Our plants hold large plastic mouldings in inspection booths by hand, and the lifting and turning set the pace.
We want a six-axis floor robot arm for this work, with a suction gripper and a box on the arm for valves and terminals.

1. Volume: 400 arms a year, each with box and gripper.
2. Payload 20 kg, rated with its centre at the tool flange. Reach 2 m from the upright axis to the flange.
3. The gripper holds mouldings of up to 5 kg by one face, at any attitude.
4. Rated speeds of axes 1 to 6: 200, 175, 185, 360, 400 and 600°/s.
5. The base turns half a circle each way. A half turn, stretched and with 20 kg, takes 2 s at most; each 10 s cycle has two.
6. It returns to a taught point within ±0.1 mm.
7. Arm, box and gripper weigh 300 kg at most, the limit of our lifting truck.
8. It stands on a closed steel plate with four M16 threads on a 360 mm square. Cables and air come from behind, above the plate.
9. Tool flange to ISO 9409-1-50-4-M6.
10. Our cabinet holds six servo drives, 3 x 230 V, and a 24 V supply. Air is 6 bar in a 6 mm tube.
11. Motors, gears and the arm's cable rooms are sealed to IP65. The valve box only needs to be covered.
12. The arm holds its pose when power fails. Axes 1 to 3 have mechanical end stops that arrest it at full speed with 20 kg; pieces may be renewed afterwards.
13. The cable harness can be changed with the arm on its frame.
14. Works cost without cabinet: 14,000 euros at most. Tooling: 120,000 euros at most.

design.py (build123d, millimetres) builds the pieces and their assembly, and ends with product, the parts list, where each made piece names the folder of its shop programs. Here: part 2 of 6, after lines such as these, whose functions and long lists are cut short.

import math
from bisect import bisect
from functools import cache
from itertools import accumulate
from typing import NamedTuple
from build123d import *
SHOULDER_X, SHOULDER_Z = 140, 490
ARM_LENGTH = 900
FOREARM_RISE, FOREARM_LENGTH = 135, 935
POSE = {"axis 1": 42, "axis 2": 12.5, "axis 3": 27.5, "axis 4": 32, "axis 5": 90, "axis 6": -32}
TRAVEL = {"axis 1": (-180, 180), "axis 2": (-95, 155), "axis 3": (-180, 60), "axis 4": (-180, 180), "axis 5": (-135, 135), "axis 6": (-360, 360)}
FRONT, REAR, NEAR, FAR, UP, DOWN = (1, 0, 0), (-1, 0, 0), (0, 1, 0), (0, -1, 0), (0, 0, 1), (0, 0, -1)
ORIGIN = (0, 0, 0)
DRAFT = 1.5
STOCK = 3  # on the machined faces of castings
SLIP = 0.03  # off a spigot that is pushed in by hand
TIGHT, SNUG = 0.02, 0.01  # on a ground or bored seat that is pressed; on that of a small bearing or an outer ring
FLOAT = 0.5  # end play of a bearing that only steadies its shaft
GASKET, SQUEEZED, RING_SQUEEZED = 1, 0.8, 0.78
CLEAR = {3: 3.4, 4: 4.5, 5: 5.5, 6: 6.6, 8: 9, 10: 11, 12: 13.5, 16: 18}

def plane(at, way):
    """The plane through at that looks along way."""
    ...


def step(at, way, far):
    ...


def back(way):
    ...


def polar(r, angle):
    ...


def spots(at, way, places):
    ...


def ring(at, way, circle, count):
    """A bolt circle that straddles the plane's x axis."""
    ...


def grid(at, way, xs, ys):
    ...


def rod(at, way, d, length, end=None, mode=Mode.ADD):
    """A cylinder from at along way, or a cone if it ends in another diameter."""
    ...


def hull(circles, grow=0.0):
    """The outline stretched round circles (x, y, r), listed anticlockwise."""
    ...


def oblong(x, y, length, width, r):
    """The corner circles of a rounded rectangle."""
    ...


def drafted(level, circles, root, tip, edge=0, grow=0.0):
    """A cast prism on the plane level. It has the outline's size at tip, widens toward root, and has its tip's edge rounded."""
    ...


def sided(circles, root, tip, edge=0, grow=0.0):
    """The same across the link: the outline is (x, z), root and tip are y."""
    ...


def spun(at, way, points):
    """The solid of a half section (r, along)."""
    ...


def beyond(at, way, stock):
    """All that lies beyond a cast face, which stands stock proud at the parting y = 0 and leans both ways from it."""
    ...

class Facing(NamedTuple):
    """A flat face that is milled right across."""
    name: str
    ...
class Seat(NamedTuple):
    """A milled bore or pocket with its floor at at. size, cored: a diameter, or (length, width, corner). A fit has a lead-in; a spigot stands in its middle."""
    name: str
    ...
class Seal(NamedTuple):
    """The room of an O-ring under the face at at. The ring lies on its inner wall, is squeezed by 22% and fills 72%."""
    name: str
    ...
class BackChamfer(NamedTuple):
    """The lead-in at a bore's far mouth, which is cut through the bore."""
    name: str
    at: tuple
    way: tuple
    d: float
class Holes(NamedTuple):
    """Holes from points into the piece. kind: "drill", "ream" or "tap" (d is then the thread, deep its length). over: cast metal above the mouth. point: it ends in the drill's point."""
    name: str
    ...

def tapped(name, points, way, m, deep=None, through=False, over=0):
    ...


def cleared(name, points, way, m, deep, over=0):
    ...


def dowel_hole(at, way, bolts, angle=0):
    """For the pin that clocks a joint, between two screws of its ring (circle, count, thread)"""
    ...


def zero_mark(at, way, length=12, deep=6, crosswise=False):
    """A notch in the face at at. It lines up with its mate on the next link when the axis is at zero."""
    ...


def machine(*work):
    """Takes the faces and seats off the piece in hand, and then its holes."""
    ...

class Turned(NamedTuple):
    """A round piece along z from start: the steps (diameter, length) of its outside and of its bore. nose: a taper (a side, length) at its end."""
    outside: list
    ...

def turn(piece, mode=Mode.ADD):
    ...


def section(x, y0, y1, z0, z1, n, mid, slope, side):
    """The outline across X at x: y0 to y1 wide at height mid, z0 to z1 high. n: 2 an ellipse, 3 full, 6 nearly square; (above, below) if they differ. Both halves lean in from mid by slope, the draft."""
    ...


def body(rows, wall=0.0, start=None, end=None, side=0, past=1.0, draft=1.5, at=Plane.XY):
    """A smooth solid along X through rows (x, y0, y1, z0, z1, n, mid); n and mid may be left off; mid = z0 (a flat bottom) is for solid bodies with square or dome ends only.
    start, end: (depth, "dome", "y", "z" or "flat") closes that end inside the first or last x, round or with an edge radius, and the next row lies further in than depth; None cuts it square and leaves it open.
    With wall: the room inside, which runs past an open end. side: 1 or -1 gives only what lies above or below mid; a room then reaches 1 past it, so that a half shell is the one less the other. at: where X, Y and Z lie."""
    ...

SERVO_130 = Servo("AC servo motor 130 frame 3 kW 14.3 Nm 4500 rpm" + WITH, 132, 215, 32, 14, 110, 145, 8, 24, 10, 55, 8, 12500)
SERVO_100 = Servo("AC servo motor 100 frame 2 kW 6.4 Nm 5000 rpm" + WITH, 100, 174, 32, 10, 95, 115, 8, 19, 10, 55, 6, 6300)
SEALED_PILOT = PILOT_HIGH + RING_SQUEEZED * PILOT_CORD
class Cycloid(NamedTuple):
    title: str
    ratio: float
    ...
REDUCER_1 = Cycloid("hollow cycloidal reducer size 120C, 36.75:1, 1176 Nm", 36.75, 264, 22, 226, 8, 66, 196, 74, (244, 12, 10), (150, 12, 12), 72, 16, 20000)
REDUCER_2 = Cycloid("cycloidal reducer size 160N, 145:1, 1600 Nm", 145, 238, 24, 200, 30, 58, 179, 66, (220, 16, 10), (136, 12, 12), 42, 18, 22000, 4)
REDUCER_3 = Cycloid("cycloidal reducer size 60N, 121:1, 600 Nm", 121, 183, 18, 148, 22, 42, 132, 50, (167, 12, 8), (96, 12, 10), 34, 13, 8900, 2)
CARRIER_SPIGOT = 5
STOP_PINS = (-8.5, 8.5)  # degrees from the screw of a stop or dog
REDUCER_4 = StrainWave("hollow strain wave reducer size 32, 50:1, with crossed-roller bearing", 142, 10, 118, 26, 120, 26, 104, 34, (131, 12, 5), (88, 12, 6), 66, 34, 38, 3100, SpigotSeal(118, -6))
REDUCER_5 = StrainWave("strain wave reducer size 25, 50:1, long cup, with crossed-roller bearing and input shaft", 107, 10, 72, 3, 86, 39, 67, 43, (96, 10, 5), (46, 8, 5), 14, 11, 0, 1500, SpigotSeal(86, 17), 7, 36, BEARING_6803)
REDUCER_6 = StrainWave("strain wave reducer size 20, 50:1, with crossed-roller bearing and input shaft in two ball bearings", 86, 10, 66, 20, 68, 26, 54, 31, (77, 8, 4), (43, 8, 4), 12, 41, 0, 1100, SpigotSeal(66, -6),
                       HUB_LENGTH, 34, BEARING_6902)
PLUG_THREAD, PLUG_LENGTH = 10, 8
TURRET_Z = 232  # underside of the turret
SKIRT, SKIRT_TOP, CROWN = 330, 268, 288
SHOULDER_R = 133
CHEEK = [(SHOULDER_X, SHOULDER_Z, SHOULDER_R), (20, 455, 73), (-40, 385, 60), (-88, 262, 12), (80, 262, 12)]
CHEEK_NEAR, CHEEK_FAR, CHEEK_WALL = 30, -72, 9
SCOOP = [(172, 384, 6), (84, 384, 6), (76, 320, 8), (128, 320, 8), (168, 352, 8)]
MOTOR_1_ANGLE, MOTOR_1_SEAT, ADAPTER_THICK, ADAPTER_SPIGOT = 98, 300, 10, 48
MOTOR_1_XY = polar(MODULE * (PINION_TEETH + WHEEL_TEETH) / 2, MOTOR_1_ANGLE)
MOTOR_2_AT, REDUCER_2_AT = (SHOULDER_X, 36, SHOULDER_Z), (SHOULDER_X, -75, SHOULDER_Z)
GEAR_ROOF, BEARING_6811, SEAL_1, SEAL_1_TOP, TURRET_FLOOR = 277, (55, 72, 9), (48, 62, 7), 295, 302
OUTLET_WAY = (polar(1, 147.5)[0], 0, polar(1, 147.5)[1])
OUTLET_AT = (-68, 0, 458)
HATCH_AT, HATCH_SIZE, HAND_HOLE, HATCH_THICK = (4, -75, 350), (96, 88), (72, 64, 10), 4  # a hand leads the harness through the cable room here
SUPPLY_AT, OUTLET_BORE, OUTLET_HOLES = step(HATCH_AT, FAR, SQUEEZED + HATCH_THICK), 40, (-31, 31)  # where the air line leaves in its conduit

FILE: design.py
TIE_RISE, TIE_STUD = 20, 7
DOG_1_X, DOG_1_WIDTH, DOG_1_SCREWS = 146, 32, (242, 259)  # the slot of the dog of axis 1
RING_PADS = [(SHOULDER_X + 112, SHOULDER_Z, 24, 56), (SHOULDER_X - 112, SHOULDER_Z, 24, 56), (SHOULDER_X, SHOULDER_Z + 112, 56, 22)]
RING_PAD_Y, SKIRT_PADS, SKIRT_PAD_Y, SKIRT_PAD_Z = 36, (78, -106), 158, 259

CASE_1_THREADS = tapped("reducer 1 case", ring((0, 0, TURRET_Z), DOWN, *REDUCER_1.case_ring[:2]), DOWN, 10)
MOTOR_1_THREADS = tapped("motor 1", ring((*MOTOR_1_XY, MOTOR_1_SEAT), UP, SERVO_100.circle, 4), UP, 8, 13)
MOTOR_2_THREADS = tapped("motor 2", ring(MOTOR_2_AT, NEAR, SERVO_130.circle, 4), NEAR, 8, 13)
CASE_2_THREADS = tapped("reducer 2 case", ring(REDUCER_2_AT, FAR, *REDUCER_2.case_ring[:2]), FAR, 10)
OUTLET_THREADS = tapped("harness outlet", grid(OUTLET_AT, OUTLET_WAY, (0,), OUTLET_HOLES), OUTLET_WAY, 5, 8)
GREASE_2 = tapped("axis 2 grease", grid(step(MOTOR_2_AT, FAR, 4), NEAR, (-38, 38), (82,)), NEAR, PLUG_THREAD, 20, through=True)
GREASE_1 = tapped("axis 1 grease", [(x, -168, 258) for x in (-14, 14)], FAR, PLUG_THREAD, 12)
HATCH_THREADS = tapped("hatch", grid(HATCH_AT, FAR, (-41, 41), (-37, 37)), FAR, 5, 7)
DOG_1_THREADS = tapped("dog", [(DOG_1_X, 0, z) for z in DOG_1_SCREWS], FRONT, 8, 14)
CASE_1_DOWEL = dowel_hole((0, 0, TURRET_Z), DOWN, REDUCER_1.case_ring)
CASE_2_DOWELS = REDUCER_2.case_dowels(REDUCER_2_AT, FAR, 16)
NEAR_TIES, FAR_TIE, CROWN_TIE = (tapped("harness ties", points, way, 6, TIE_STUD + 2) for points, way in (([(-56, 149, 289), (30, 149, 289)], NEAR), ([(-62, -86, 372)], FAR), ([(-35, -150, 290)], UP)))
TURRET_EARTH = tapped("earth", [(-13, 146, 289)], NEAR, 4, 9)
TURRET_WORK = [
    Facing("underside", (0, 0, TURRET_Z), DOWN, (345, 345), 7),
    Seat("reducer 1 pilot", (0, 0, TURRET_Z + 14), DOWN, REDUCER_1.pilot, 14, REDUCER_1.pilot - 2 * STOCK, fit=True),
    Seat("gear roof", (0, 0, GEAR_ROOF), DOWN, 94, 2, 44),
    Seat("centre gear bearing", (0, 0, GEAR_ROOF + BEARING_6811[2] + FLOAT), DOWN, BEARING_6811[1] + SLIP, BEARING_6811[2] + FLOAT, 44, fit=True),
    Seat("tube seal", (0, 0, SEAL_1_TOP), DOWN, SEAL_1[1], SEAL_1_TOP - GEAR_ROOF - BEARING_6811[2] - FLOAT, 44, fit=True),
    Seat("tube way", (0, 0, TURRET_FLOOR + STOCK), DOWN, 52, TURRET_FLOOR + STOCK - SEAL_1_TOP, 44),
    Seat("motor 1 pilot", (*MOTOR_1_XY, MOTOR_1_SEAT + 6), DOWN, ADAPTER_SPIGOT, MOTOR_1_SEAT + 6 - GEAR_ROOF, fit=True, lead_in=False),
    BackChamfer("motor 1 lead-in", (*MOTOR_1_XY, MOTOR_1_SEAT), DOWN, ADAPTER_SPIGOT), CASE_1_THREADS, CASE_1_DOWEL, zero_mark((0, -SKIRT / 2, TURRET_Z), DOWN),
    Seat("motor 1 seat", (MOTOR_1_XY[0], 35.5, MOTOR_1_SEAT + 11), NEAR, (130, 22, 10), 108),
    Seat("motor 2 seat", MOTOR_2_AT, NEAR, (150, 150, 10), STOCK + 1, 100),
    Seat("motor 2 pilot", step(MOTOR_2_AT, FAR, SEALED_PILOT), NEAR, SERVO_130.pilot, SEALED_PILOT, 100, fit=True), MOTOR_2_THREADS,
    *(Seat("plug face", p, NEAR, 18, STOCK) for p in GREASE_2.points), GREASE_2,
    *(Seat("ring pad", (x, RING_PAD_Y, z), NEAR, (a + 10, b + 10, 10), STOCK) for x, z, a, b in RING_PADS),
    tapped("ring pads", [(x + k * (a > b), RING_PAD_Y, z + k * (b > a)) for x, z, a, b in RING_PADS for k in (-12.5, 12.5)], NEAR, 6, 10),
    *(Seat("skirt pad", (x, SKIRT_PAD_Y, SKIRT_PAD_Z), NEAR, (58, 38, 10), STOCK) for x in SKIRT_PADS),
    tapped("skirt pads", [(x + k, SKIRT_PAD_Y, SKIRT_PAD_Z) for x in SKIRT_PADS for k in (-12, 12)], NEAR, 8, 12),
    *(Seat("tie boss", p, NEAR, 22, STOCK) for p in NEAR_TIES.points + TURRET_EARTH.points), NEAR_TIES, TURRET_EARTH,
    Seat("reducer 2 seat", REDUCER_2_AT, FAR, 260, STOCK + 1, REDUCER_2.pilot - 2 * STOCK),
    Seat("reducer 2 pilot", step(REDUCER_2_AT, NEAR, 33), FAR, REDUCER_2.pilot, 33, REDUCER_2.pilot - 2 * STOCK, fit=True), CASE_2_THREADS, CASE_2_DOWELS,
    zero_mark(step(REDUCER_2_AT, UP, SHOULDER_R + 1), FAR, 14, 8),
    Seat("hatch face", HATCH_AT, FAR, (HATCH_SIZE[0] + 8, HATCH_SIZE[1] + 8, 10), STOCK), Seat("hand hole", step(HATCH_AT, NEAR, 15), FAR, HAND_HOLE, 15), HATCH_THREADS,
    Seat("tie boss", FAR_TIE.points[0], FAR, 22, STOCK), FAR_TIE, Seat("tie seat", step(step(CROWN_TIE.points[0], NEAR, 10), UP, 11), FAR, (42, 22, 10), 24),
    Seat("plug face", (0, -168, 258), FAR, (64, 36, 10), STOCK), GREASE_1, Holes("axis 1 grease ways", GREASE_1.points, FAR, 6, 60, through=True),
    Facing("harness outlet", OUTLET_AT, OUTLET_WAY, (70, 84), 5), OUTLET_THREADS,
    Seat("dog slot", (DOG_1_X, 0, 255), FRONT, (DOG_1_WIDTH + SLIP, 62, 8), SKIRT / 2 + 1 - DOG_1_X), DOG_1_THREADS,
    MOTOR_1_THREADS, CROWN_TIE,
]


def skirt_pads(length):
    return [sided(oblong(x, SKIRT_PAD_Z, 46, 26, 5), SKIRT_PAD_Y - length, SKIRT_PAD_Y + STOCK - 0.5) for x in SKIRT_PADS] + [sided(oblong(0, 258, 52, 24, 8), length - 168, -170.5)]


@cache
def turret_outer():
    x, y = MOTOR_1_XY
    with BuildPart() as outer:
        add(sided(CHEEK, 0, CHEEK_NEAR, 4, -1))
        add(sided(CHEEK, 0, CHEEK_FAR, 6, -1 - (-CHEEK_FAR - CHEEK_NEAR) * math.tan(math.radians(DRAFT))))
        add(sided(SCOOP, CHEEK_NEAR + 1, 4, 3), mode=Mode.SUBTRACT)
        add(sided(SCOOP, CHEEK_FAR - 1, -8, 3), mode=Mode.SUBTRACT)
        add(spun(ORIGIN, UP, [(0, TURRET_Z - 8), (SKIRT / 2, TURRET_Z - 8), (SKIRT / 2, SKIRT_TOP - 3), (SKIRT / 2 - 4, SKIRT_TOP + 2), (118, CROWN), (0, CROWN + 3)]))
        add(beyond((0, 0, TURRET_Z), DOWN, 6), mode=Mode.SUBTRACT)
        add(sided([(SHOULDER_X, SHOULDER_Z, 127)], 0, CHEEK_NEAR + 4, 2.5))
        add(sided([(SHOULDER_X, SHOULDER_Z, 126)], 0, REDUCER_2_AT[1] - STOCK))
        add(sided(oblong(SHOULDER_X, SHOULDER_Z, 138, 138, 10), CHEEK_NEAR, MOTOR_2_AT[1] + STOCK))
        add([sided(oblong(*pad, 7), CHEEK_NEAR, RING_PAD_Y + STOCK - 0.5) for pad in RING_PADS])
        add(sided(oblong(x, MOTOR_1_SEAT - 18.5, 104, 40, 4), 20, y + 53))
        add(skirt_pads(62))
        add([sided([(x, z, 8)], 130, y + STOCK - 0.5) for x, y, z in NEAR_TIES.points + TURRET_EARTH.points])
        add([sided([(x, z, 8)], CHEEK_FAR + 2, y - STOCK + 0.5) for x, y, z in FAR_TIE.points])
        add([sided(oblong(x, z - 11, 18, 26, 4), CHEEK_FAR + 8, y - 10) for x, y, z in CROWN_TIE.points])
        add(sided(oblong(HATCH_AT[0], HATCH_AT[2], *HATCH_SIZE, 8), CHEEK_FAR + 2, HATCH_AT[1] - STOCK + 0.5))
        add(plane(OUTLET_AT, OUTLET_WAY) * drafted(Plane.XY, [(0, 24, 18), (-12, 0, 14), (0, -24, 18), (12, 0, 14)], -9, STOCK))
    return outer.part


@cache
def turret_cores():
    """The gear room with the cable room above it, and the shoulder's grease room; each runs on into its prints."""
    pilot_1, pilot_2 = REDUCER_1.pilot / 2, REDUCER_2.pilot / 2
    with BuildPart() as rooms:
        add(sided([(20, 455, 63), (-40, 385, 50), (-82, TURRET_FLOOR + 8, 8), (44, TURRET_FLOOR + 8, 8)], CHEEK_FAR + CHEEK_WALL, CHEEK_NEAR - CHEEK_WALL, 4, -2))
        rod((SHOULDER_X, 50, SHOULDER_Z), FAR, 2 * SHOULDER_R - 2, 130, mode=Mode.SUBTRACT)
        add(spun(ORIGIN, UP, [(0, TURRET_Z - 41), (pilot_1 - STOCK, TURRET_Z - 38), (pilot_1 - STOCK, TURRET_Z + 12), (pilot_1 + 1, TURRET_Z + 13), (pilot_1 + 1, GEAR_ROOF - 1), (pilot_1 - 1, GEAR_ROOF + 1),
                              (46, GEAR_ROOF + 1), (40, GEAR_ROOF - 2), (22, GEAR_ROOF - 2), (22, TURRET_FLOOR + 1), (18, TURRET_FLOOR + 6), (0, TURRET_FLOOR + 6)]))
        add(spun(OUTLET_AT, OUTLET_WAY, [(0, -26), (OUTLET_BORE / 2, -26), (OUTLET_BORE / 2, 35), (0, 36)]))
    with BuildPart() as grease:
        add(spun((SHOULDER_X, 0, SHOULDER_Z), NEAR, [(0, -110), (pilot_2 - STOCK - 1, -110), (pilot_2 - STOCK, -78), (pilot_2 - STOCK, -45), (114, -42), (118, -38), (118, 8), (113, 13),
                                                     (50, 13), (50, 39), (49, 70), (0, 70)]))
    return rooms.part, grease.part


def make_turret():
    with BuildPart() as turret:
        add(turret_outer())
        add(list(turret_cores()), mode=Mode.SUBTRACT)
        machine(*TURRET_WORK)
    return turret.part


# ================================================================ upper arm
ARM_PARTING, ARM_WALL = -188, 7
ARM_LEVEL = Plane((0, ARM_PARTING, 0), x_dir=UP, z_dir=NEAR)
ARM_ROWS = [(0, -119, 119, -60, 40, 6, 0), (60, -115, 115, -60, 40, 6, 0), (150, -102, 102, -60, 42, 6, 0), (260, -85, 85, -58, 44, 6, 0), (380, -74, 74, -52, 45, 6, 0),
            (500, -70, 70, -46, 45, 6, 0), (620, -72, 72, -41, 45, 6, 0), (750, -78, 78, -38, 44, 6, 0), (830, -83, 83, -38, 44, 6, 0), (900, -86, 86, -38, 44, 6, 0)]
REDUCER_3_Y = -85
CARRIER_2_Y, CARRIER_3_Y = REDUCER_2_AT[1] - REDUCER_2.length, REDUCER_3_Y - REDUCER_3.length
ARM_ENDS = [(0, 123, CARRIER_2_Y, -252, REDUCER_2), (ARM_LENGTH, 92, CARRIER_3_Y, -230, REDUCER_3)]  # height, radius, carrier face, outer face
ARM_FLOOR, ARM_RECESS, ARM_LAND = 20, 5, 17
ARM_PORTS, ARM_PORT = (250, 645), 58
CORE_PLUG, CORE_PLUG_HIGH, CORE_PLUG_Y = ARM_PORT + 2 * STOCK, 6, -151  # the core holes are bored out, and shut with plugs that lie within the wall
ARM_MOUTHS = [[(0, 0, 92), (0, 170, 48)], [(0, ARM_LENGTH, 66), (0, ARM_LENGTH - 85, 44)]]  # where harness and conduit go in and out
ARM_MARKS = (0, ARM_PARTING + 42, 145), (0, ARM_PARTING + 44, 770)
BLOCK_SPAN, OVERRUN = 28, 2  # degrees


class Stop(NamedTuple):
    """An end stop: a block on the reducer's case, a polyurethane buffer round it, and a dog on the arm that meets the buffer OVERRUN beyond each end of the range. Angles go from up toward forward."""
    axis: str
    sense: int
    reducer: Cycloid
    high: float
    dog_high: float
    buffer: float  # its thickness; it lies flush with the block, over the heads of the case screws
    reach: float  # outer radius of buffer and dog
    pin: int  # length of the block's dowels
    dog_pin: int

    @property
    def m(self):
        return self.reducer.case_ring[2]

    @property
    def middle(self):
        return 90 - 360 * (self.reducer.stop_screw + 0.5) / self.reducer.case_ring[1]

    @property
    def span(self):
        """Of the buffer."""
        low, high = TRAVEL[self.axis]
        return 360 - (high - low) - BLOCK_SPAN - 2 * OVERRUN

    @property
    def dog_angle(self):
        return self.middle + 180 - self.sense * sum(TRAVEL[self.axis]) / 2

    def spot(self, angle, y, z=0):
        """A place on the circle of the case screws."""
        up, forward = polar(self.reducer.case_ring[0] / 2, angle)
        return forward, y, z + up


STOPS = STOP_2, STOP_3 = Stop("axis 2", 1, REDUCER_2, 34, 25, 22, 132.5, 55, 32), Stop("axis 3", -1, REDUCER_3, 24, 17, 15, 100.5, 50, 24)
DOG_THREADS = [tapped("dog", [s.spot(s.dog_angle, y + CARRIER_SPIGOT, z)], NEAR, s.m, 15) for s, (z, _, y, _, _) in zip(STOPS, ARM_ENDS)]
DOG_DOWELS = [Holes("dog dowels", [s.spot(s.dog_angle + a, y + CARRIER_SPIGOT, z) for a in STOP_PINS], NEAR, s.m, s.m + 4, "ream", point=True) for s, (z, _, y, _, _) in zip(STOPS, ARM_ENDS)]
CARRIER_DOWELS = [r.carrier_dowel((0, y, z), NEAR)._replace(point=True) for z, _, y, _, r in ARM_ENDS]
CARRIER_2_HOLES, CARRIER_3_HOLES = (cleared("carrier", ring((0, y - ARM_FLOOR, z), FAR, *r.carrier_ring[:2]), FAR, r.carrier_ring[2], ARM_FLOOR) for z, _, y, _, r in ARM_ENDS)
ARM_CLIPS = tapped("harness clips", [(-3, -164, 180), (-3, -164, 805)], FAR, 6, 10)
ARM_PORT_THREADS = tapped("grease ports", [(0, y - ARM_RECESS, z + k * r.carrier_ring[0] / 7) for z, _, y, _, r in ARM_ENDS for k in (1, -1)], NEAR, PLUG_THREAD, ARM_FLOOR - ARM_RECESS - 4, through=True)
ARM_EARTH = tapped("earth", [(0, CARRIER_2_Y - ARM_FLOOR, REDUCER_2.carrier_ring[0] / 2)], FAR, 4, 9)
CARRIER_SEALS = [Seal("carrier O-ring", (0, y, z), NEAR, r.carrier_ring[0] - 24, 2.5) for z, _, y, _, r in ARM_ENDS]
ARM_WORK = [
    *(Seat("joint face", (0, y + CARRIER_SPIGOT, z), NEAR, 2 * r + 8, STOCK, reducer.carrier_ring[0] - 2 * ARM_LAND) for z, r, y, _, reducer in ARM_ENDS),
    *(Seat("carrier seat", (0, y, z), NEAR, r.carrier, CARRIER_SPIGOT, r.carrier_ring[0] - 2 * ARM_LAND, fit=True) for z, _, y, _, r in ARM_ENDS), *CARRIER_SEALS,
    *DOG_THREADS, *DOG_DOWELS, *CARRIER_DOWELS, ARM_PORT_THREADS, Holes("zero mark", [ARM_MARKS[0]], NEAR, 6, 1.5, over=1, point=True), zero_mark(ARM_MARKS[1], NEAR, 22, 2),
    *(Seat("screw seat", (0, y - ARM_FLOOR, z), FAR, r.carrier_ring[0] + 2 * r.carrier_ring[2] + 4, STOCK, r.carrier_ring[0] - 22) for z, _, y, _, r in ARM_ENDS),
    CARRIER_2_HOLES, CARRIER_3_HOLES, ARM_EARTH,
    *(Seat("clip pad", p, FAR, 28, STOCK) for p in ARM_CLIPS.points), ARM_CLIPS,
    *(Seat("core hole", (0, CORE_PLUG_Y - 4, z), NEAR, CORE_PLUG, 16, ARM_PORT, fit=True, lead_in=False) for z in ARM_PORTS),
]


@cache
def arm_outer():
    with BuildPart() as outer:
        add(body(ARM_ROWS, at=ARM_LEVEL))
        for z, r, y, out, reducer in ARM_ENDS:
            face = y + CARRIER_SPIGOT + STOCK
            lean = (ARM_PARTING - out - (face - ARM_PARTING)) * math.tan(math.radians(DRAFT))
            add([sided([(0, z, r)], ARM_PARTING, face), sided([(0, z, r - lean)], ARM_PARTING, out, 14)])
            recess = reducer.carrier_ring[0] / 2 - ARM_LAND
            add(spun((0, 0, z), NEAR, [(0, y - ARM_RECESS), (recess - 2, y - ARM_RECESS), (recess - 0.5, y - ARM_RECESS + 1.5), (recess, face + 1), (0, face + 1)]), mode=Mode.SUBTRACT)
    return outer.part


@cache
def arm_prints():
    prints = [sided(mouth, -215, -285, grow=-1) for mouth in ARM_MOUTHS]
    return prints + [sided([(0, z, ARM_PORT / 2 - 0.8)], -165, -115) for z in ARM_PORTS]


@cache
def arm_core():
    with BuildPart() as core:
        add(body([(96, -110, 110, -60, 41, 6, 0), *ARM_ROWS[2:-1]], ARM_WALL, past=0, at=ARM_LEVEL))
        for z, r, y, out, reducer in ARM_ENDS:
            floor, inner, outer = y - ARM_FLOOR, reducer.carrier_ring[0] / 2 - 16, reducer.carrier_ring[0] / 2 + reducer.carrier_ring[2]
            add(spun((0, 0, z), NEAR, [(0, floor + 4), (inner - 2, floor + 4), (inner, floor - STOCK), (outer, floor - STOCK), (outer + 5, floor + 1), (r - 14, floor + 1), (r - 8, floor - 5),
                                       (r - ARM_WALL, ARM_PARTING), (r - 8, out + 19), (r - 18, out + 9), (0, out + 9)]))
        add(arm_prints())
        add([sided([(x, z, 10)], y + 16, y - STOCK + 0.5) for x, y, z in ARM_CLIPS.points], mode=Mode.SUBTRACT)
    return core.part


def make_upper_arm():
    with BuildPart() as arm:
        add(arm_outer())
        add(arm_core(), mode=Mode.SUBTRACT)
        machine(*ARM_WORK)
    return arm.part


def make_core_plug():
    """A steel cup, open outward, which is pressed in with sealant"""
    with BuildPart() as plug:
        turn(Turned([(CORE_PLUG + TIGHT, CORE_PLUG_HIGH)]))
        rod((0, 0, 2), UP, CORE_PLUG - 4, CORE_PLUG_HIGH, mode=Mode.SUBTRACT)
    return plug.part


# ================================================================ elbow housing and its cover
ELBOW_R, ELBOW_NEAR, ELBOW_WALL, RECESS_R = 93, 120, 7, 82
AXIS_4 = (0, 0, FOREARM_RISE)
ELBOW_LEVEL = Plane(AXIS_4, x_dir=FRONT, z_dir=NEAR)
TRUNK = (-85, 85, -82, 116, (3.6, 2.4), 0)
ELBOW_ROWS = [(-130, *TRUNK), (0, *TRUNK), (148, *TRUNK), (172, -83, 83, -81, 102, (2.8, 2.2), 0), (196, -80, 80, -80, 82, 2, 0), (206, -79, 79, -79, 79, 2, 0)]
NOSE, NOSE_X, REDUCER_4_X = 164, 234, 206
SPLIT_ANGLE, SPLIT_AT = 50, (-36, 0, FOREARM_RISE)
SPLIT_WAY = (-math.sin(math.radians(SPLIT_ANGLE)), 0, math.cos(math.radians(SPLIT_ANGLE)))
MOTOR_3_AT, REDUCER_3_AT, REDUCER_4_AT = (0, 64, 0), (0, REDUCER_3_Y, 0), step(AXIS_4, FRONT, REDUCER_4_X)
BULKHEAD_X, BULKHEAD, BEARING_6809 = 16, 14, (45, 58, 7)
BELT_4_SPAN, MOTOR_4_ANGLE = 66, 9
MOTOR_4_AT = (BULKHEAD_X, polar(BELT_4_SPAN, MOTOR_4_ANGLE)[0], FOREARM_RISE + polar(BELT_4_SPAN, MOTOR_4_ANGLE)[1])
PLATE_SLOTS = (-19, 19), (-41, 41)
BOX_RIBS, BOX_RIB_TOP = (72, 160), 226
INLET_AT, HOOD, HOOD_WALL, HOOD_FLANGE, HOOD_SCREWS = (108, 121, 153), (84, 82, 50), 3, 12, ((-48, 48), (-35, 35))
INLET_WINDOW, PLUG_BLOCK_AT, PLUG_BLOCK_SCREWS = (126, 168, 28, 44, 8), (131, 121, 153), ((-5, 5), (30,))
HARNESS, CONDUIT, CLIP_REACH, CLIP_LIFT, HOOD_LEVEL = 28, 34, 26, 4, 24
LOOP_R, LOOP_CLIP = 46, 195  # the harness turns into the hood at this radius, through a clip at that angle
LOOP_AT = (INLET_AT[0] - HOOD[0] / 2 - HOOD_FLANGE, INLET_AT[1] + HOOD_LEVEL, INLET_AT[2] - LOOP_R)
LEAD_WAY = (BULKHEAD_X, -54, 147)  # where the wrist's leads pass the bulkhead
ELBOW_LUG, ELBOW_RIB = (-68, -65, 9), (150, 91, 7, 50, 3)  # the rib runs down from the hood's pad
COVER_SCREWS = [(108, 0), (39, -98), (-40, -88), (-72, -16), (-58, 66), (90, 76)]  # across, and down the joint
NOTCH_WAYS, NOTCH_BOSS = (FRONT, FAR, FAR, REAR, REAR, FRONT), (17, 20, 90)  # the boss behind each notch runs out into the wall: width, run, height
COVER_WALL, COVER_LUG, LOW_LUG = 5, 14, 6
LOW_SCREWS, HIGH_SCREWS = (1, 2), (0, 3, 4, 5)  # the cover slopes too gently at its front for a high lug

MOTOR_3_THREADS = tapped("motor 3", ring(MOTOR_3_AT, NEAR, SERVO_100.circle, 4), NEAR, 8, 14)
GREASE_3 = tapped("axis 3 grease", grid(step(MOTOR_3_AT, NEAR, STOCK), NEAR, (-66, 66), (0,)), NEAR, PLUG_THREAD, 21 + STOCK, through=True)
CASE_3_THREADS = tapped("reducer 3 case", ring(REDUCER_3_AT, FAR, *REDUCER_3.case_ring[:2]), FAR, 8, 20)
CASE_4_THREADS = tapped("reducer 4 case", ring(REDUCER_4_AT, FRONT, *REDUCER_4.case_ring[:2]), FRONT, 5, 18, through=True)
PLATE_4_THREADS = tapped("motor 4 plate", grid(MOTOR_4_AT, REAR, *PLATE_SLOTS), REAR, 5, BULKHEAD, through=True)
COVER_THREADS = tapped("cover", spots(SPLIT_AT, SPLIT_WAY, COVER_SCREWS), SPLIT_WAY, 5, 12)
BOX_THREADS = tapped("junction box", grid((0, 0, BOX_RIB_TOP), UP, BOX_RIBS, (-26, 40)), UP, 6, 11)
INLET_THREADS = tapped("harness inlet", grid(INLET_AT, NEAR, *HOOD_SCREWS), NEAR, 4, 8.5)
ELBOW_CLIPS = tapped("harness clip", spots(step(LOOP_AT, FAR, HOOD_LEVEL), NEAR, [polar(LOOP_R - CLIP_REACH, -LOOP_CLIP)]), NEAR, 6, 20, through=True)
CLIP_SPACER = HOOD_LEVEL - HARNESS / 2 - CLIP_LIFT
FAR_CLIPS = tapped("conduit clips", [(x, REDUCER_3_Y, FOREARM_RISE + CLIP_REACH) for x in (22, 80)], FAR, 6)
ELBOW_TIE = tapped("harness tie", [(198, 0, FOREARM_RISE - NOSE / 2)], DOWN, 6, TIE_STUD + 2, over=1)
ELBOW_EARTH = tapped("earth", [(84, INLET_AT[1], 176)], NEAR, 4, 9)
PLUG_BLOCK_THREADS = tapped("plug block", grid(PLUG_BLOCK_AT, NEAR, *PLUG_BLOCK_SCREWS), NEAR, 3)
SHIELD_THREADS = tapped("pulley shield", grid(LEAD_WAY, REAR, (0,), (-24, 24)), REAR, 5, BULKHEAD, through=True)
CASE_3_DOWELS, CASE_4_DOWEL = REDUCER_3.case_dowels(REDUCER_3_AT, FAR, 16), dowel_hole(REDUCER_4_AT, FRONT, REDUCER_4.case_ring)
ELBOW_WORK = [
    Seat("reducer 3 seat", REDUCER_3_AT, FAR, 2 * ELBOW_R + 4, STOCK + 1, REDUCER_3.pilot - 2 * STOCK),
    Seat("reducer 3 pilot", step(REDUCER_3_AT, NEAR, 27), FAR, REDUCER_3.pilot, 27, REDUCER_3.pilot - 2 * STOCK, fit=True), CASE_3_THREADS, CASE_3_DOWELS,
    zero_mark(step(REDUCER_3_AT, DOWN, ELBOW_R + 2), FAR), *(Seat("conduit clip pad", p, FAR, 26, STOCK) for p in FAR_CLIPS.points), FAR_CLIPS,
    Seat("motor 3 seat", MOTOR_3_AT, NEAR, (104, 104, 8), STOCK, 88),
    Seat("motor 3 pilot", step(MOTOR_3_AT, FAR, SEALED_PILOT), NEAR, SERVO_100.pilot, SEALED_PILOT, 88, fit=True), MOTOR_3_THREADS, GREASE_3, tapped("tie point", [(-60, MOTOR_3_AT[1] + STOCK, 18)], NEAR, 5, 8),
    Seat("inlet face", INLET_AT, NEAR, (128, 102, 10), STOCK), Seat("inlet", (INLET_WINDOW[0], INLET_AT[1] - 26, INLET_WINDOW[1]), NEAR, INLET_WINDOW[2:], 26), INLET_THREADS, PLUG_BLOCK_THREADS, ELBOW_EARTH,
    Seat("clip pad", ELBOW_CLIPS.points[0], NEAR, 34, STOCK), ELBOW_CLIPS,
    Facing("nose", step(AXIS_4, FRONT, NOSE_X), FRONT, (176, 176)), zero_mark((NOSE_X, 0, FOREARM_RISE + NOSE / 2 + 2), FRONT),
    Seat("reducer 4 seat", REDUCER_4_AT, FRONT, REDUCER_4.d + 2, NOSE_X - REDUCER_4_X, REDUCER_4.rear - 2 * STOCK),
    Seat("reducer 4 pilot", step(REDUCER_4_AT, REAR, 20), FRONT, REDUCER_4.rear, 20, REDUCER_4.rear - 2 * STOCK, fit=True), CASE_4_THREADS, CASE_4_DOWEL,
    Seat("motor 4 seat", MOTOR_4_AT, REAR, (70, 100, 10), 14, (60, 56, 8)),
    Seat("bulkhead", step(AXIS_4, FRONT, BULKHEAD_X), REAR, 74, STOCK, 50),
    Seat("hollow shaft bearing", step(AXIS_4, FRONT, BULKHEAD_X + BEARING_6809[2] + FLOAT), REAR, BEARING_6809[1], BEARING_6809[2] + FLOAT, 50, fit=True), PLATE_4_THREADS,
    Seat("shield seat", step(LEAD_WAY, NEAR, 7), REAR, (32, 76, 10), STOCK), SHIELD_THREADS,
    *(Seat("box pad", (x, 7, BOX_RIB_TOP), UP, (36, 108, 10), 5) for x in BOX_RIBS), BOX_THREADS,
    Facing("cover joint", step(SPLIT_AT, NEAR, 17), SPLIT_WAY, (215, 240), 8), COVER_THREADS, ELBOW_TIE,
]


def behind_split():
    return beyond(SPLIT_AT, SPLIT_WAY, 5.5)


def elbow_barrel():
    lean = (ELBOW_NEAR + REDUCER_3_Y - STOCK) * math.tan(math.radians(DRAFT))
    return [sided([(0, 0, ELBOW_R - 1.5)], 0, ELBOW_NEAR, 4), sided([(0, 0, ELBOW_R - 1.5 + lean)], 0, REDUCER_3_Y - STOCK)]


@cache
def elbow_outer():
    with BuildPart() as outer:
        add(body(ELBOW_ROWS, at=ELBOW_LEVEL))
        add(behind_split(), mode=Mode.SUBTRACT)
        add(spun(AXIS_4, FRONT, [(0, 186), (NOSE / 2 - 4, 186), (NOSE / 2, 192), (NOSE / 2, NOSE_X + 2.5), (0, NOSE_X + 5)]))
        add(elbow_barrel())
        add(sided([(0, 0, RECESS_R - 2)], ELBOW_NEAR + 1, MOTOR_3_AT[1] + STOCK, 2.5), mode=Mode.SUBTRACT)
        for x in BOX_RIBS:
            rib = oblong(x, BOX_RIB_TOP - 16, 20, 36, 4)
            add([sided(rib, 0, 54), sided(rib, 0, -40, grow=14 * math.tan(math.radians(DRAFT)))])
        add(sided(oblong(INLET_AT[0], INLET_AT[2], HOOD[0] + 2 * HOOD_FLANGE + 2, HOOD[1] + 2, 7), 60, INLET_AT[1] + STOCK - 0.5))
        add([sided([(x, z, 13)], y - 13, y + STOCK - 0.5) for x, y, z in ELBOW_CLIPS.points])
        add([sided([(x, z, 8)], y + 12, y - STOCK + 0.5) for x, y, z in FAR_CLIPS.points])
        add(sided([ELBOW_LUG], 0, ELBOW_NEAR - 8, 3))
        add(sided(oblong(*ELBOW_RIB), 60, ELBOW_NEAR - 2, 2))
    return outer.part


@cache
def elbow_room():
    return body([(-150, *TRUNK), *ELBOW_ROWS[1:4], (188, -81, 81, -80, 88, (2.2, 2.1), 0)], ELBOW_WALL, past=0, at=ELBOW_LEVEL)

@cache
def elbow_cores():
    """The room of drive 4 with its bulkhead, and the grease room of axis 3."""
    with BuildPart() as room:
        add(elbow_room())
        rod((0, -100, 0), NEAR, 2 * ELBOW_R - 4, 230, mode=Mode.SUBTRACT)
        with BuildSketch(plane(step(AXIS_4, FRONT, BULKHEAD_X + BULKHEAD), REAR)):
            with Locations((0, 18)):
                Rectangle(300, 154)
            Circle(25, mode=Mode.SUBTRACT)
            with Locations((MOTOR_4_AT[1], FOREARM_RISE - MOTOR_4_AT[2])):
                RectangleRounded(68, 66, 6, mode=Mode.SUBTRACT)
                Rectangle(22, 60, align=(Align.CENTER, Align.MAX), mode=Mode.SUBTRACT)  # the plugs pass here
            with Locations((LEAD_WAY[1], FOREARM_RISE - LEAD_WAY[2])):
                Circle(12, mode=Mode.SUBTRACT)
        extrude(amount=BULKHEAD + STOCK - 1, mode=Mode.SUBTRACT)
        for p in COVER_THREADS.points:
            rod(step(p, SPLIT_WAY, 7), back(SPLIT_WAY), 15, 27, mode=Mode.SUBTRACT)
        add([Solid.make_box(20, 92, 30, Plane((x - 10, -39, BOX_RIB_TOP - 20))) for x in BOX_RIBS], mode=Mode.SUBTRACT)
        add(sided([(x, z, 6) for x, _, z in FAR_CLIPS.points], REDUCER_3_Y, REDUCER_3_Y + 19), mode=Mode.SUBTRACT)  # a rib behind the clips' pads, which feeds them from the bulkhead
        add(spun(AXIS_4, FRONT, [(0, 180), (REDUCER_4.rear / 2 - STOCK, 180), (REDUCER_4.rear / 2 - STOCK, REDUCER_4_X + STOCK), (REDUCER_4.d / 2 - 2, REDUCER_4_X + STOCK),
                                 (REDUCER_4.d / 2 - 2, NOSE_X + 35), (0, NOSE_X + 37)]))
    pilot, floor = REDUCER_3.pilot / 2 - STOCK, MOTOR_3_AT[1] - 21
    with BuildPart() as grease:
        add(spun(ORIGIN, NEAR, [(0, -118), (pilot - 1, -118), (pilot, REDUCER_3_Y - STOCK), (pilot, -61), (80, -58), (83, -52), (83, floor - 7), (76, floor), (44, floor), (44, MOTOR_3_AT[1] + STOCK), (43, 98), (0, 98)]))
    return room.part, grease.part


def make_elbow_housing():
    with BuildPart() as housing:
        add(elbow_outer())
        add(list(elbow_cores()), mode=Mode.SUBTRACT)
        machine(*ELBOW_WORK)
    return housing.part


def notch(at, way, width, high):
    """Room for a screw's head and key in a cover's side, open toward way."""
    return Seat("screw notch", step(at, way, 10), UP, (width + 20 * abs(way[0]), width + 20 * abs(way[1]), width / 2 - 0.2), high)


# The cover stands on z = 0: x is across, y runs down the joint.
COVER_LEVEL = Plane(ORIGIN, x_dir=UP, z_dir=FRONT)
COVER_ROWS = [(-STOCK, -111.5, 111.5, -82.5, 116.5, TRUNK[4], 0), (26, -105, 96, -77, 110, (3.4, 2.4), 0), (95, -96, 79, -68, 98, (3.1, 2.4), 0)]
COVER_DOME = (42, "dome")
COVER_HOLES = [cleared("cover screws", [(*COVER_SCREWS[k], lug) for k in which], UP, 5, lug) for which, lug in ((HIGH_SCREWS, COVER_LUG), (LOW_SCREWS, LOW_LUG))]
ELBOW_COVER_WORK = [
    Facing("joint", (17, 0, 0), DOWN, (215, 240)),
    *(notch(p, NOTCH_WAYS[k], 12.4, 64) for p, k in zip(COVER_HOLES[0].points, HIGH_SCREWS)), *(notch(p, NOTCH_WAYS[k], 12.4, 40) for p, k in zip(COVER_HOLES[1].points, LOW_SCREWS)), *COVER_HOLES,
]


@cache
def elbow_cover_outer():
    return body(COVER_ROWS, end=COVER_DOME, at=COVER_LEVEL)


@cache
def elbow_cover_core():
    width, run, high = NOTCH_BOSS
    with BuildPart() as core:
        add(body(COVER_ROWS, COVER_WALL, end=COVER_DOME, at=COVER_LEVEL))
        for at, way in zip(COVER_SCREWS, NOTCH_WAYS):
            with BuildSketch(Plane.XY.offset(-STOCK - 2)):
                SlotCenterPoint(step(at, way, run / 2), at, width)
            extrude(amount=high, taper=-1, mode=Mode.SUBTRACT)
    return core.part


def make_elbow_cover():
    with BuildPart() as cover:
        add(elbow_cover_outer())
        add(elbow_cover_core(), mode=Mode.SUBTRACT)
        machine(*ELBOW_COVER_WORK)
    return cover.part


def make_elbow_gasket():
    with BuildPart() as gasket:
        with BuildSketch():
            add(Face(COVER_LEVEL * section(0, -110, 110, -81, 115, TRUNK[4], 0, math.tan(math.radians(DRAFT)), 0)))
            add(Face(COVER_LEVEL * section(0, -103, 103, -75, 109, TRUNK[4], 0, math.tan(math.radians(DRAFT)), 0)), mode=Mode.SUBTRACT)
            with Locations(*COVER_SCREWS):
                Circle(6.5)
                Circle(CLEAR[5] / 2, mode=Mode.SUBTRACT)
        extrude(amount=GASKET, dir=UP)
    return gasket.part


# ================================================================ forearm: neck, fork and side covers; the origin is the wrist centre
OUTPUT_4_X = REDUCER_4_X + REDUCER_4.length - FOREARM_LENGTH
NECK_START, NECK_END, NECK_FLOOR = OUTPUT_4_X - 4, -530, 12
NECK_ROOT, NECK, NECK_FLANGE, NECK_WALL = 162, 148, 156, 6
FORK_SPIGOT, FORK_RING, FORK_FLANGE = 108, (132, 8), 14
OUTPUT_4_HOLES = cleared("reducer 4 output", ring((OUTPUT_4_X + NECK_FLOOR, 0, 0), FRONT, *REDUCER_4.output_ring[:2]), FRONT, 6, NECK_FLOOR)
FORK_THREADS = tapped("fork", ring((NECK_END, 0, 0), FRONT, *FORK_RING), FRONT, 8, 18)
OUTPUT_4_DOWEL, NECK_DOWEL = dowel_hole((OUTPUT_4_X, 0, 0), REAR, REDUCER_4.output_ring), dowel_hole((NECK_END, 0, 0), FRONT, (*FORK_RING, 8))
NECK_MARK = zero_mark((NECK_START, 0, NECK_ROOT / 2 + 2), REAR)
NECK_PLUG_WAY = (0, *polar(1, -POSE["axis 4"]))
NECK_SEAL, FORK_SEAL = Seal("reducer 4 O-ring", (OUTPUT_4_X, 0, 0), REAR, 98, 1.5), Seal("neck O-ring", (NECK_END, 0, 0), REAR, 112, 2.5)
NECK_PLUG = tapped("leak test port", [step((NECK_START + 28, 0, 0), NECK_PLUG_WAY, 77)], NECK_PLUG_WAY, PLUG_THREAD, 12, through=True, over=2)
NECK_WORK = [
    Facing("rear face", (NECK_START, 0, 0), REAR, (172, 172)),
    Seat("reducer 4 output seat", (OUTPUT_4_X, 0, 0), REAR, REDUCER_4.output, 4, 62, fit=True), NECK_SEAL,
    cleared("reducer 4 output", ring((OUTPUT_4_X, 0, 0), REAR, *REDUCER_4.output_ring[:2]), REAR, 6, NECK_FLOOR), OUTPUT_4_DOWEL, NECK_MARK,
    Facing("front face", (NECK_END, 0, 0), FRONT, (166, 166)),
    Seat("fork pilot", (NECK_END - 26, 0, 0), FRONT, FORK_SPIGOT, 26, FORK_SPIGOT - 2 * STOCK, fit=True), FORK_THREADS, NECK_DOWEL,
    Seat("screw seat", (OUTPUT_4_X + NECK_FLOOR, 0, 0), FRONT, 106, 5, 62),
    NECK_PLUG,
]


@cache
def neck_outer():
    blank = spun(ORIGIN, FRONT, [(0, NECK_START - 6), (NECK_ROOT / 2, NECK_START - 6), (NECK_ROOT / 2, NECK_START + 8), (NECK_ROOT / 2 - 3, NECK_START + 14), (NECK / 2 + 2, NECK_START + 45), (NECK / 2, NECK_START + 75),
                                (NECK / 2, NECK_END - 34), (NECK_FLANGE / 2, NECK_END - 10), (NECK_FLANGE / 2, NECK_END + 6), (0, NECK_END + 6)])
    return blank - beyond((NECK_START, 0, 0), REAR, 4.5) - beyond((NECK_END, 0, 0), FRONT, 4.5)


@cache
def neck_core():
    room, floor, mouth = NECK / 2 - NECK_WALL, OUTPUT_4_X + NECK_FLOOR + 2.5, FORK_SPIGOT / 2 - STOCK
    return spun(ORIGIN, FRONT, [(0, NECK_START - 36), (31, NECK_START - 35), (31, floor), (50, floor), (52.5, floor - 4), (room - 4, floor - 4), (room, floor + 3), (room, NECK_END - 36), (room - 8, NECK_END - 25),
                                (mouth, NECK_END - 24), (mouth, NECK_END + 35), (0, NECK_END + 37)])


def make_forearm_neck():
    with BuildPart() as neck:
        add(neck_outer())
        add(neck_core(), mode=Mode.SUBTRACT)
        machine(*NECK_WORK)
    return neck.part


FORK_LEVEL = Plane(ORIGIN, x_dir=FRONT, z_dir=NEAR)
FORK_ROWS = [(NECK_END + 8, -77, 77, -77, 77, 2, 0), (-505, -75, 75, -75, 75, 2, 0), (-472, -65, 65, -65, 65, 2, 0), (-438, -57, 57, -57, 57, 2, 0), (-412, -57, 57, -57, 57, 2.1, 0),
             (-384, -62, 62, -62, 62, 2.6, 0), (-352, -66, 66, -66, 66, 3.6, 0), (-318, -66, 66, -65, 65, 4, 0), (-285, -58, 58, -58, 58, 4, 0)]
SIDE = [(0, 0, 64), (-300, 0, 64), (-347, 0, 46)]
SIDE_OUTLINE = [SIDE[0], SIDE[1], SIDE[2], SIDE[1]]
FORK_SIDE, BELT_FLOOR, FORK_GAP, FORK_WALL = 74.5, 60, 46, 6
THROAT = [(90, 80), (-150, 80), (-98, 28), (-98, -28), (-150, -80), (90, -80)]
SIDE_SCREWS = [(58.5, 0)] + [(x, k * z) for x, z in ((0, 58.5), (-115, 58.5), (-230, 58.5), (-346, 44.5)) for k in (1, -1)]
MOTOR_5_AT, MOTOR_6_AT = (-285, BELT_FLOOR, 0), (-200, -BELT_FLOOR, 0)
CLAMP_PAD = (-200, 0, -68)
FORK_PLUG = tapped("leak test port", [(-318, 0, -68)], DOWN, PLUG_THREAD, 15, through=True)

FORK_HOLES = cleared("neck", ring((NECK_END, 0, 0), REAR, *FORK_RING), REAR, 8, FORK_FLANGE)
CHEEK_THREADS, SIDE_THREADS, PLATE_5_6_THREADS = ({way: make(way) for way in (NEAR, FAR)} for make in (
    lambda way: tapped("cheek", ring(step(ORIGIN, way, BELT_FLOOR), way, *REDUCER_5.case_ring[:2]), way, REDUCER_5.case_ring[2], BELT_FLOOR - FORK_GAP, through=True),
    lambda way: tapped("side cover", spots(step(ORIGIN, way, FORK_SIDE), way, SIDE_SCREWS), way, 4, 9),
    lambda way: tapped("motor plate", grid(MOTOR_5_AT if way == NEAR else MOTOR_6_AT, way, *PLATE_SLOTS), way, 5, 10, through=True)))
CLAMP_PAD_THREADS = tapped("conduit bracket", grid(CLAMP_PAD, DOWN, (0,), (-11, 11)), DOWN, 6, 11)
CASE_5_DOWEL = dowel_hole((0, BELT_FLOOR, 0), NEAR, REDUCER_5.case_ring)
FORK_TIE = tapped("lead tie", [(-376, BELT_FLOOR, 0)], NEAR, 5, 14, through=True)  # the tie stands inside, on a boss
FORK_EARTH = tapped("earth", [(-374, -BELT_FLOOR, 0)], FAR, 4, 10, through=True)
MOTOR_WINDOW, FINGER_ROOM = (108, 66, 6), 20  # each window runs on beside its motor, so that a hand reaches the plugs
FLUTE, FLUTE_LENGTH, FLUTE_RUNOUT = 22, 84, 8  # the upper and lower flutes run out through the skin
NECK_RIB, NECK_RIB_Y = (-404, 0, 7, 50, 3), 62  # across the fork's neck, behind each cover


def fork_side_work(way, motor):
    face = lambda y: step(ORIGIN, way, y)
    flutes = [(y, z, FLUTE_RUNOUT * (abs(z) > abs(y))) for _, y, z in FORK_HOLES.points if y * way[1] > 0]
    return [
        Facing("gasket face", step(face(FORK_SIDE), REAR, 168), way, (470, 140), STOCK + 1),
        Seat("reducer seat", face(BELT_FLOOR), way, REDUCER_5.d + 2, FORK_SIDE - BELT_FLOOR, REDUCER_5.front - 2 * STOCK),
        Seat("cheek bore", face(FORK_GAP - 2), way, REDUCER_5.front, BELT_FLOOR - FORK_GAP + 2, REDUCER_5.front - 2 * STOCK, fit=True),
        Seat("motor plate seat", motor, way, (76, 100, 10), FORK_SIDE - BELT_FLOOR, (60, 56, 8)),
        *(Seat("flute", (NECK_END + FORK_FLANGE + FLUTE_LENGTH / 2, y - 8 * way[1], z + math.copysign(out / 2, z)), way, (FLUTE_LENGTH, FLUTE + out, 4),
               math.sqrt(78 ** 2 - (abs(z) - FLUTE / 2) ** 2) - abs(y) + 9) for y, z, out in flutes),
        CHEEK_THREADS[way], SIDE_THREADS[way], PLATE_5_6_THREADS[way],
    ]


FORK_WORK = [
    *fork_side_work(NEAR, MOTOR_5_AT), *fork_side_work(FAR, MOTOR_6_AT), CASE_5_DOWEL, FORK_TIE._replace(over=STOCK), Seat("earth pad", FORK_EARTH.points[0], FAR, 16, STOCK), FORK_EARTH,
    zero_mark((0, FORK_GAP + 4, -SIDE[0][2] - 1), DOWN, 16, 3),
    Facing("spigot end", (NECK_END - 5, 0, 0), REAR, (124, 124)),
    Seat("neck face", (NECK_END, 0, 0), REAR, 166, 5, spigot=FORK_SPIGOT - 4 * SLIP), FORK_SEAL, FORK_HOLES, dowel_hole((NECK_END, 0, 0), REAR, (*FORK_RING, 8)),
    Seat("bracket pad", CLAMP_PAD, DOWN, (44, 58, 10), STOCK + 1), CLAMP_PAD_THREADS, Seat("plug boss", FORK_PLUG.points[0], DOWN, 40, STOCK + 1), FORK_PLUG,
]


@cache
def fork_outer():
    with BuildPart() as outer:
        add([sided(SIDE_OUTLINE, 0, k * (FORK_SIDE + STOCK)) for k in (1, -1)])
        add(body(FORK_ROWS, at=FORK_LEVEL))
        add([sided(oblong(*NECK_RIB), k * 30, k * NECK_RIB_Y, 2) for k in (1, -1)])
        add(spun(ORIGIN, FRONT, [(0, NECK_END - 9), (FORK_SPIGOT / 2 + 2.5, NECK_END - 7.5), (FORK_SPIGOT / 2 + 3, NECK_END - 3.2), (NECK_FLANGE / 2, NECK_END - 2.5), (NECK_FLANGE / 2, NECK_END + 11),
                                 (NECK_FLANGE / 2 - 6, NECK_END + 16), (0, NECK_END + 18)]))
        add([sided(oblong(CLAMP_PAD[0], CLAMP_PAD[2] + 4, 28, 12, 3), 0, k * 22) for k in (1, -1)])
        rod(step(FORK_PLUG.points[0], UP, 8), DOWN, 34, 10.5, 28)
    return outer.part


@cache
def fork_throat():
    with BuildPart() as throat:
        with BuildSketch(Plane.XZ):
            Polygon(*THROAT, align=None)
        extrude(amount=FORK_GAP, both=True)
    return throat.part


@cache
def belt_room(way):
    """The belt's room in one side, running on into its print."""
    with BuildPart() as room:
        add(sided(SIDE_OUTLINE, way[1] * (FORK_SIDE + 28), way[1] * (BELT_FLOOR + 2), 2, -FORK_WALL))
        for x, z in SIDE_SCREWS:
            rod((x, way[1] * BELT_FLOOR, z), way, 10, FORK_SIDE + STOCK - BELT_FLOOR, mode=Mode.SUBTRACT)
    return room.part


@cache
def fork_core():
    with BuildPart() as core:
        add(spun(ORIGIN, FRONT, [(0, NECK_END - 41), (45, NECK_END - 40), (45, -440), (50, -415), (50, -340), (0, -340)]))
        with BuildSketch(Plane.XZ):
            Polygon((-352, -44), (-304, -59), (-140, -59), (-107, -25), (-107, 25), (-140, 59), (-304, 59), (-352, 44), align=None)
        extrude(amount=BELT_FLOOR - 10, both=True)
        add(Solid.make_box(28, 44, 12, Plane(step(CLAMP_PAD, (-14, -22, 4), 1))), mode=Mode.SUBTRACT)
        for way in (NEAR, FAR):
            add(belt_room(way))
            rod(step(ORIGIN, way, FORK_GAP - 1), way, REDUCER_5.front - 2 * STOCK, BELT_FLOOR - FORK_GAP + 6)
        with BuildSketch(Plane.XZ):
            with Locations((MOTOR_5_AT[0] - FINGER_ROOM, 0), (MOTOR_6_AT[0] + FINGER_ROOM, 0)):
                RectangleRounded(*MOTOR_WINDOW)
        extrude(amount=BELT_FLOOR + 6, both=True)
        rod(step(FORK_TIE.points[0], FAR, FORK_TIE.deep), NEAR, 14, FORK_TIE.deep - 8, 17, mode=Mode.SUBTRACT)
        add(fork_throat())
    return core.part


def make_wrist_fork():
    with BuildPart() as fork:
        add(fork_outer())
        add(fork_core(), mode=Mode.SUBTRACT)
        machine(*FORK_WORK)
    return fork.part


SIDE_COVER_HIGH, SIDE_COVER_WALL, SIDE_COVER_LUG = 23, 4, 5
SIDE_COVER_HOLES = cleared("cover screws", spots((0, 0, SIDE_COVER_LUG), UP, SIDE_SCREWS), UP, 4, SIDE_COVER_LUG)
SIDE_COVER_WORK = [
    Facing("gasket face", (-166, 0, 0), DOWN, (470, 136)),
    *(notch(p, (0, math.copysign(1, p[1]), 0) if p[1] else FRONT, 8.4, SIDE_COVER_HIGH - SIDE_COVER_LUG) for p in SIDE_COVER_HOLES.points), SIDE_COVER_HOLES,
    *(Seat("dimple", (-160, y, SIDE_COVER_HIGH - 1), UP, 6, 1.5) for y in (-35, 35)),
]


@cache
def side_cover_outer():
    return drafted(Plane.XY, SIDE_OUTLINE, -STOCK, SIDE_COVER_HIGH, 8, -0.6)


@cache
def side_cover_core():
    with BuildPart() as core:
        add(drafted(Plane.XY, SIDE_OUTLINE, -STOCK - 1, SIDE_COVER_HIGH - SIDE_COVER_WALL, 5, -SIDE_COVER_WALL - 1.5))
        for x, y in SIDE_SCREWS:
            rod((x, y, -STOCK - 2), UP, 14, SIDE_COVER_HIGH + STOCK + 1, 15.5, mode=Mode.SUBTRACT)
    return core.part


def make_side_cover():
    with BuildPart() as cover:
        add(side_cover_outer())
        add(side_cover_core(), mode=Mode.SUBTRACT)
        machine(*SIDE_COVER_WORK)
    return cover.part


def make_side_gasket():
    with BuildPart() as gasket:
        with BuildSketch():
            add(hull(SIDE_OUTLINE, -0.2))
            add(hull(SIDE_OUTLINE, -FORK_WALL), mode=Mode.SUBTRACT)
            with Locations(*SIDE_SCREWS):
                Circle(5)
                Circle(CLEAR[4] / 2, mode=Mode.SUBTRACT)
        extrude(amount=GASKET, dir=UP)
    return gasket.part


# ================================================================ tilting housing: x along axis 6, y along axis 5
WRIST_R, WRIST_SIDE, WRIST_NOSE, REDUCER_6_X = 50, 44, 86, 69
REDUCER_5_AT = (0, BELT_FLOOR + REDUCER_5.flange, 0)
OUTPUT_5_Y, WRIST_FLOOR = REDUCER_5_AT[1] - REDUCER_5.length, 6
RECESS_5, RECESS_5_Y = REDUCER_5.front + 4, REDUCER_5_AT[1] - REDUCER_5.case_end - 1  # the reducer reaches into the housing
TRUNNION_Y, TRUNNION_SPIGOT, TRUNNION_RING = -36, 58, (68, 6)
OUTPUT_5_HOLES = cleared("reducer 5 output", ring((0, OUTPUT_5_Y - WRIST_FLOOR, 0), FAR, *REDUCER_5.output_ring[:2]), FAR, 5, WRIST_FLOOR)
TRUNNION_THREADS = tapped("trunnion", ring((0, TRUNNION_Y, 0), FAR, *TRUNNION_RING), FAR, 4)
CASE_6_THREADS = tapped("reducer 6 case", ring((REDUCER_6_X, 0, 0), FRONT, *REDUCER_6.case_ring[:2]), FRONT, 4, 11)
GREASE_6 = tapped("wrist grease", [(-WRIST_R + 1, 0, 0)], REAR, PLUG_THREAD, 14, through=True)
VENT_6 = tapped("wrist grease outlet", [(0, 0, -WRIST_R)], DOWN, PLUG_THREAD, 12, through=True, over=2)  # open while grease is pumped in
OUTPUT_5_DOWEL = dowel_hole((0, OUTPUT_5_Y, 0), NEAR, REDUCER_5.output_ring)._replace(deep=WRIST_FLOOR + STOCK, through=True)
CASE_6_DOWEL = dowel_hole((REDUCER_6_X, 0, 0), FRONT, REDUCER_6.case_ring)
OUTPUT_5_SEAL = Seal("reducer 5 O-ring", (0, OUTPUT_5_Y, 0), NEAR, 54, 2)
WRIST_WORK = [
    Facing("near side", (0, WRIST_SIDE, 0), NEAR, (110, 110)),
    Seat("reducer 5 recess", (0, RECESS_5_Y, 0), NEAR, RECESS_5, WRIST_SIDE - RECESS_5_Y), zero_mark((0, WRIST_SIDE, -WRIST_R - 4), NEAR),
    Seat("reducer 5 output seat", (0, OUTPUT_5_Y, 0), NEAR, REDUCER_5.output, RECESS_5_Y - OUTPUT_5_Y, fit=True), OUTPUT_5_SEAL, OUTPUT_5_DOWEL,
    Facing("far side", (0, -WRIST_SIDE, 0), FAR, (110, 110)),
    Seat("trunnion seat", (0, TRUNNION_Y, 0), FAR, 78, WRIST_SIDE + TRUNNION_Y, 52),
    Seat("trunnion pilot", (0, -22, 0), FAR, TRUNNION_SPIGOT, -22 - TRUNNION_Y, 52, fit=True),
    Seat("screw seat", (0, OUTPUT_5_Y - WRIST_FLOOR, 0), FAR, 57, STOCK + 1), OUTPUT_5_HOLES, TRUNNION_THREADS,
    Facing("nose", (REDUCER_6_X, 0, 0), FRONT, (94, 94)), zero_mark((REDUCER_6_X, 0, WRIST_NOSE / 2 + 4), FRONT),
    Seat("reducer 6 pilot", (REDUCER_6_X - 21, 0, 0), FRONT, REDUCER_6.rear, 21, 58, fit=True), CASE_6_THREADS, CASE_6_DOWEL,
    Seat("plug face", GREASE_6.points[0], REAR, 18, 3), GREASE_6, VENT_6,
]


@cache
def wrist_outer():
    with BuildPart() as outer:
        add([sided([(0, 0, WRIST_R)], 0, k * (WRIST_SIDE + STOCK)) for k in (1, -1)])
        add(spun(ORIGIN, FRONT, [(0, 10), (WRIST_NOSE / 2, 10), (WRIST_NOSE / 2, REDUCER_6_X + 2.5), (0, REDUCER_6_X + 4)]))
        add(sided([(0, 0, RECESS_5 / 2 - 3.5)], WRIST_SIDE + STOCK + 1, RECESS_5_Y + 2), mode=Mode.SUBTRACT)
    return outer.part
